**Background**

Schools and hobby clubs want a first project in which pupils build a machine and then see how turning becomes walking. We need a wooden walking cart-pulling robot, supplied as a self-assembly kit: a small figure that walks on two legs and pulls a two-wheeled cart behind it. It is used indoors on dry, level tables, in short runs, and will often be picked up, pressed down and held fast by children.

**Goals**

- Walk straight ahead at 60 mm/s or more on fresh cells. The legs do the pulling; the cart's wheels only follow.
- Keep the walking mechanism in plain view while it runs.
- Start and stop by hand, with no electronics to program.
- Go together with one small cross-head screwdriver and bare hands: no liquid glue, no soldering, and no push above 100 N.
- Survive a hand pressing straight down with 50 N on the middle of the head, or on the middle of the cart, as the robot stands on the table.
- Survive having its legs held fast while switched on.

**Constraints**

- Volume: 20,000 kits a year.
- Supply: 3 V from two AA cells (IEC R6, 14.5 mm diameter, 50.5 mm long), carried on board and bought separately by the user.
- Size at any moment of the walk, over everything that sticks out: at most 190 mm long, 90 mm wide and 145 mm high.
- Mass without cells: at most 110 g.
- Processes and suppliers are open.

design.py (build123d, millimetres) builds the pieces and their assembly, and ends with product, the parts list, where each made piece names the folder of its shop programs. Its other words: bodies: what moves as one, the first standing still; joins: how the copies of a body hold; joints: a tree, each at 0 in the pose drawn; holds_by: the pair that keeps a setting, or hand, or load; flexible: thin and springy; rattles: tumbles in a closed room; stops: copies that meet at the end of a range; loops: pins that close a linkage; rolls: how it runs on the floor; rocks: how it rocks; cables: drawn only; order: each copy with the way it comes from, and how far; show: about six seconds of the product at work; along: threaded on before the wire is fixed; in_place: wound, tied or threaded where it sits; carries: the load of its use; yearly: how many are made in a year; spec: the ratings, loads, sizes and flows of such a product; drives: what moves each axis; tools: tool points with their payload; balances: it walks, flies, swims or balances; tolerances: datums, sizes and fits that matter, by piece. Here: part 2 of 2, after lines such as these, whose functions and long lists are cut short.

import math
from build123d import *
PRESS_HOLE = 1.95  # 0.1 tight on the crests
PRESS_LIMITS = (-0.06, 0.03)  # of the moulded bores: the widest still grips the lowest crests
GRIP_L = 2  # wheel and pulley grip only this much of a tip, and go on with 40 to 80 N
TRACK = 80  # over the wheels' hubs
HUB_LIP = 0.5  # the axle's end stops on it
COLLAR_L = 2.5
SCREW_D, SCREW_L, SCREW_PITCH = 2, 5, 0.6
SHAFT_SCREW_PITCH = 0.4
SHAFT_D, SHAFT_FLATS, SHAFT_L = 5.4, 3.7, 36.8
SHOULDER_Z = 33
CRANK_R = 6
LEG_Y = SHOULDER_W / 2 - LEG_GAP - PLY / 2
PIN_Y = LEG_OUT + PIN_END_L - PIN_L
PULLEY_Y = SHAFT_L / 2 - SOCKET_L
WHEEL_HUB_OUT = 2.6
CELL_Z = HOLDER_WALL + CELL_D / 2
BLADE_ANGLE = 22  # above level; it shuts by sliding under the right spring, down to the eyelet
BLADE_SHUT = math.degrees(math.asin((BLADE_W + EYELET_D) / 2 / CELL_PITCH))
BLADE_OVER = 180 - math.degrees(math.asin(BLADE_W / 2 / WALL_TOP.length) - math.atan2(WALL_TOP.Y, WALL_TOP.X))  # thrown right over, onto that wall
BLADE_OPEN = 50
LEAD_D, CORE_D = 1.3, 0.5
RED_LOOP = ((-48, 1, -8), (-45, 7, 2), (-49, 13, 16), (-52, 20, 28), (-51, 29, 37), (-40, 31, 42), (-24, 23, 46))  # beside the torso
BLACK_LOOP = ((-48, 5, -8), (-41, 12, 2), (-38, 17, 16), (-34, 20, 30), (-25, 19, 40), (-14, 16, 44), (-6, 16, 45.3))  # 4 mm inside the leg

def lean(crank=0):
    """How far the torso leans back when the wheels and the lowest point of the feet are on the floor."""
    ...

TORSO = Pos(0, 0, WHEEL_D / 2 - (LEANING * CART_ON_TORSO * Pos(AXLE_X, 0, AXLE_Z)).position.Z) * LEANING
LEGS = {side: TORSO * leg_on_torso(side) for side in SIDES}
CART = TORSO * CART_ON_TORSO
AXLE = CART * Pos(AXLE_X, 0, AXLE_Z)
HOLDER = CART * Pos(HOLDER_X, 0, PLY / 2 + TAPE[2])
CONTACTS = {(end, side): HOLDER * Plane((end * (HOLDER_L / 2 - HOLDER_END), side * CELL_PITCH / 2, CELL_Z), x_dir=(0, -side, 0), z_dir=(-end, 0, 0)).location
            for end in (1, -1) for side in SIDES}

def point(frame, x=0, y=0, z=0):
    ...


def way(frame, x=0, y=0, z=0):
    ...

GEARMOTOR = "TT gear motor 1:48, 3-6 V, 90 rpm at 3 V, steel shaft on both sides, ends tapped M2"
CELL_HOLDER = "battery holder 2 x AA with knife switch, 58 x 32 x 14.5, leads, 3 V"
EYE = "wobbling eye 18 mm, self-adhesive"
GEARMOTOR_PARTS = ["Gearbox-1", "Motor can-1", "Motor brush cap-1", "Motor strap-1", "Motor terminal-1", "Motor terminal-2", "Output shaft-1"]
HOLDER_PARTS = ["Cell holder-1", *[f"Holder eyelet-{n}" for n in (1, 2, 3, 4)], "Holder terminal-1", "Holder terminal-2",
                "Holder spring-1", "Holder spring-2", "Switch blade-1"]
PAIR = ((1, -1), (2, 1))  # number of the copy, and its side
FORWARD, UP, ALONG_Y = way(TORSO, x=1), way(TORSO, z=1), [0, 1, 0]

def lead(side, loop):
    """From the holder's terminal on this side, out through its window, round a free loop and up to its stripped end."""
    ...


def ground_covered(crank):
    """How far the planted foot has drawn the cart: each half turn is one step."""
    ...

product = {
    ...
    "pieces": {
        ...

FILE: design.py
        "Gearbox": {"bought": GEARMOTOR, "material": "abs", "finish": "yellow plastic", "grams": 11},
        "Motor can": {"bought": GEARMOTOR, "material": "zinc steel", "finish": "zinc steel", "grams": 16.5},
        "Motor brush cap": {"bought": GEARMOTOR, "material": "nylon", "finish": "#d8a018 plastic", "grams": 1.2},
        "Motor strap": {"bought": GEARMOTOR, "material": "pvc", "finish": "clear", "grams": 0.5, "flexible": True},
        "Motor terminal": {"bought": GEARMOTOR, "material": "brass", "finish": "brass", "grams": 0.05},
        "Output shaft": {"bought": GEARMOTOR, "material": "steel", "finish": "nickel", "grams": 5.8,
                         "threads": [{"male": False, "d": SCREW_D, "pitch": SHAFT_SCREW_PITCH, "from": [0, 0, end * SHAFT_L / 2], "to": [0, 0, end * (SHAFT_L / 2 - SCREW_L)]}
                                     for end in (1, -1)]},
        "Cell holder": {"bought": CELL_HOLDER, "material": "abs", "finish": "black plastic", "grams": 5.5},
        "Holder eyelet": {"bought": CELL_HOLDER, "material": "brass", "finish": "brass", "grams": 0.15},
        "Holder terminal": {"bought": CELL_HOLDER, "material": "brass", "finish": "brass", "grams": 0.1},
        "Holder spring": {"bought": CELL_HOLDER, "material": "spring steel, nickel plated", "finish": "nickel", "grams": 0.15, "flexible": True},
        "Switch blade": {"bought": CELL_HOLDER, "material": "steel, nickel plated", "finish": "nickel", "grams": 0.7},
        "Lead end": {"bought": "stripped end of the holder's lead, stranded copper wire 26 AWG", "material": "copper", "finish": "copper", "grams": 0.02, "flexible": True},
        "Holder tape": {"bought": "double-sided foam tape 40 x 20 x 1", "material": "foam", "finish": "black rubber", "grams": 0.1},
        "Eye back": {"bought": EYE, "material": "pvc", "finish": "white plastic", "grams": 0.17},
        "Eye dome": {"bought": EYE, "material": "pvc", "finish": "clear", "grams": 0.1},
        "Eye pupil": {"bought": EYE, "material": "pvc", "finish": "black plastic", "grams": 0.04, "rattles": True},
    },
    "tolerances": {name: {"features": [{"at": bore, "d": PRESS_HOLE, "size": list(PRESS_LIMITS)}]} for name, bore in (
        ("Collar", [0, 0, COLLAR_L / 2]),
        ("Wheel", [0, 0, WHEEL_HUB_OUT - HUB_LIP - GRIP_L / 2]),
        ("Crank pulley", [CRANK_R, 0, PIN_Y - PULLEY_Y + GRIP_L / 2]))},
    "bodies": {
        "frame": ["Body plate-1"],
        "crank": ["Output shaft-1", *[f"{name}-{n}" for name in ("Crank pulley", "Pin", "Collar", "Shaft screw") for n in (1, 2)]],
        "right leg": ["Leg-1", "Foot-1", "Heel pad-1", "Screw-1"],
        "left leg": ["Leg-2", "Foot-2", "Heel pad-2", "Screw-2"],
        "wheels": ["Axle-1", "Wheel-1", "Wheel-2", "Collar-5", "Collar-6"],
        "blade": ["Switch blade-1"],
    },
    "joins": [
        *[[f"Body plate-{n}", f"{name}-{m}", "press"] for n in (1, 2) for name in ("Motor plate", "Cheek", "Arm") for m in (1, 2)],
        *[join for n in (1, 2) for join in (
            [f"Body plate-{n}", "Head top-1", "press"],
            [f"Eye back-{n}", "Body plate-2", "glue"],
            [f"Lead end-{n}", f"Motor terminal-{n}", "tie"],
            ["Output shaft-1", f"Crank pulley-{n}", "press"],
            [f"Pin-{n}", f"Crank pulley-{n}", "press"],
            [f"Pin-{n}", f"Collar-{n}", "press"],
            [f"Shoulder pin-{n}", f"Arm-{n}", "press"],
            [f"Shoulder pin-{n}", f"Collar-{n + 2}", "press"],
            [f"Leg-{n}", f"Foot-{n}", "press"],
            [f"Heel pad-{n}", f"Foot-{n}", "glue"],
            ["Cart floor-1", f"Cart side-{n}", "press"],
            ["Cart brace-1", f"Cart side-{n}", "press"],
            ["Axle-1", f"Collar-{n + 4}", "press"],
            ["Axle-1", f"Wheel-{n}", "press"])],
        *[[f"Holder eyelet-{n}", f"Holder terminal-{n}", "crimp"] for n in (1, 2)],  # riveted by the holder's maker
        ["Holder tape-1", "Cart floor-1", "glue"],
        ["Holder tape-1", "Cell holder-1", "glue"],
    ],
    "joints": [
        {"name": "crank", "type": "hinge", "on": "frame", "moves": "crank", "at": point(TORSO), "axis": ALONG_Y},
        {"name": "right hip", "type": "hinge", "on": "crank", "moves": "right leg", "at": point(LEGS[-1]), "axis": ALONG_Y},
        {"name": "left hip", "type": "hinge", "on": "crank", "moves": "left leg", "at": point(LEGS[1]), "axis": ALONG_Y},
        {"name": "cart axle", "type": "hinge", "on": "frame", "moves": "wheels", "at": point(AXLE), "axis": ALONG_Y},
        {"name": "switch", "type": "hinge", "on": "frame", "moves": "blade", "at": point(CONTACTS[-1, 1]), "axis": way(HOLDER, x=-1),
         "range": [BLADE_SHUT - BLADE_ANGLE, BLADE_OVER - BLADE_ANGLE], "holds_by": ["Switch blade-1", "Holder eyelet-4"]},
    ],
    "stops": [{"joint": "switch", "at": BLADE_SHUT - BLADE_ANGLE, "between": ["Switch blade-1", "Holder eyelet-3"]},
              {"joint": "switch", "at": BLADE_OVER - BLADE_ANGLE, "between": ["Switch blade-1", "Cell holder-1"]}],
    "loops": [{"between": [body, "frame"], "type": "slot", "at": point(TORSO, 0, side * LEG_Y, SHOULDER_Z), "axis": ALONG_Y, "along": way(LEGS[side], z=1)}
              for body, side in (("right leg", -1), ("left leg", 1))],
    # At 3 V the gearmotor gives 90 rpm without load and 0.04 N m at stall. Walking with cells asks 0.005 N m: 80 rpm, steps of 30 mm, 80 mm/s.
    "drives": [{"joint": "crank", "by": ["Gearbox-1", "Output shaft-1"], "rated": 0.01, "peak": 0.04, "speed": 540}],
    "tools": [{"on": "Cell holder-1", "at": point(HOLDER, z=CELL_Z), "payload_kg": 0.046}],  # the cart's load is its two cells
    "carries": [{"on": ["Cell holder-1"], "newtons": 0.45}],
    "balances": True,
    # It has no runners: the planted foot lifts the front at each step, and the whole robot nods about the cart axle
    "rocks": {"axis": ALONG_Y, "centre": point(AXLE), "range": [lean() - max(map(lean, range(0, 180, 5))), 0]},
    "rolls": {"along": [1, 0, 0], "wheels": [["cart axle", "Wheel-1"], ["cart axle", "Wheel-2"]]},
    # One rail: 3 V from two alkaline AA cells in series, which the owner fits; 0.25 A walking, 1.1 A stalled. The kit has no fuse.
    # Right cell's plus, red lead, motor, black lead, left cell's minus; the knife switch joins the cells at the rear, and is the stop.
    # The kit has no plug and needs no solder: red is twisted onto the rear terminal and black onto the front one while the motor lies bare.
    # The way it turns is tried then, and the torso is shut round it afterwards; the leads, 150 long, leave by the left of the neck.
    "cables": [
        {"d": LEAD_D, "finish": "red pvc", "through": lead(-1, RED_LOOP)},
        {"d": LEAD_D, "finish": "black pvc", "through": lead(1, BLACK_LOOP)},
    ],
    "order": [
        {"put": ["Cart side-1"]},
        {"put": ["Cart floor-1"], "from": ALONG_Y, "travel": 15},
        {"put": ["Cart brace-1"], "from": ALONG_Y, "travel": 65},
        {"put": ["Cart side-2"], "from": ALONG_Y, "travel": 15},
        {"put": ["Axle-1"], "from": ALONG_Y, "travel": 85},
        *[{"put": [copy], "from": [0, side, 0], "travel": 15} for n, side in PAIR for copy in (f"Collar-{n + 4}", f"Wheel-{n}")],
        {"put": ["Holder tape-1"], "from": way(CART, z=1), "travel": 25},
        {"put": HOLDER_PARTS, "from": way(CART, z=1), "travel": 25},
        {"group": "figure", "steps": [  # built beside the cart, within reach of the leads
            {"put": GEARMOTOR_PARTS},
            {"put": ["Lead end-1", "Lead end-2"], "in_place": "threaded"},
            *[{"put": [f"Motor plate-{n}"], "from": [0, side, 0], "travel": 15} for n, side in PAIR],
            {"put": ["Body plate-1"], "from": way(TORSO, x=-1), "travel": 15},
            {"put": ["Cheek-1", "Cheek-2"], "from": FORWARD, "travel": 30},
            {"put": ["Body plate-2"], "from": FORWARD, "travel": 15},
            {"put": ["Head top-1"], "from": UP, "travel": 15},
            *[{"put": [f"Eye back-{n}", f"Eye dome-{n}", f"Eye pupil-{n}"], "from": FORWARD, "travel": 15} for n, side in PAIR],
            *[step for n, side in PAIR for step in (
                {"group": f"crank {n}", "steps": [{"put": [f"Crank pulley-{n}"]}, {"put": [f"Pin-{n}"], "from": [0, side, 0], "travel": 20}]},
                {"put": [f"@crank {n}"], "from": [0, side, 0], "travel": 20},
                {"put": [f"Shaft screw-{n}"], "from": [0, side, 0], "travel": 20})],
            *[step for n, side in PAIR for step in (
                {"group": f"limbs {n}", "steps": [
                    {"put": [f"Leg-{n}"]},
                    {"put": [f"Foot-{n}"], "from": way(LEGS[side], z=-1), "travel": 10},
                    {"put": [f"Screw-{n}"], "from": way(LEGS[side], z=-1), "travel": 10},
                    {"put": [f"Heel pad-{n}"], "from": way(LEGS[side], z=-1), "travel": 10},
                    {"group": f"arm {n}", "steps": [
                        {"put": [f"Arm-{n}"]},
                        {"put": [f"Shoulder pin-{n}"], "from": [0, -side, 0], "travel": 20},
                        {"put": [f"Collar-{n + 2}"], "from": [0, side, 0], "travel": 10}]},
                    {"put": [f"@arm {n}"], "from": [0, side, 0], "travel": 20},
                    {"put": [f"Spacer-{n}"], "from": [0, -side, 0], "travel": 15}]},
                {"put": [f"@limbs {n}"], "from": [0, side, 0], "travel": 25},
                {"put": [f"Collar-{n}"], "from": [0, side, 0], "travel": 15})]]},
        {"put": ["@figure"], "from": way(CART, x=1), "travel": 45},
        *[{"put": [f"Screw-{2 * n + 1}", f"Screw-{2 * n + 2}"], "from": [0, side, 0], "travel": 15} for n, side in PAIR],
    ],
    "show": [{"move": {"switch": BLADE_OPEN}, "seconds": 0.4},
             {"move": {"switch": BLADE_SHUT - BLADE_ANGLE}, "seconds": 0.4},
             *[{"move": {"crank": crank, "roll": ground_covered(crank), "rock": min(lean() - lean(crank), 0)}, "seconds": 0.115, "steady": True}
               for crank in range(30, 1261, 30)],
             {"move": {"switch": BLADE_OPEN}, "seconds": 0.4}],
    "spec": {"size": [None, TRACK, 123], "grams": 99, "volts": 3,  # without cells; 160 long with the feet side by side, 170 in full stride
             "loads": [{"joint": "crank", "newton_metres": 0.04},  # stalled, and a hand pressing on the head or the cart
                       {"on": "Head top-1", "newtons": 50, "way": [0, 0, -1]}, {"on": "Cart floor-1", "newtons": 50, "way": [0, 0, -1]}]},
}
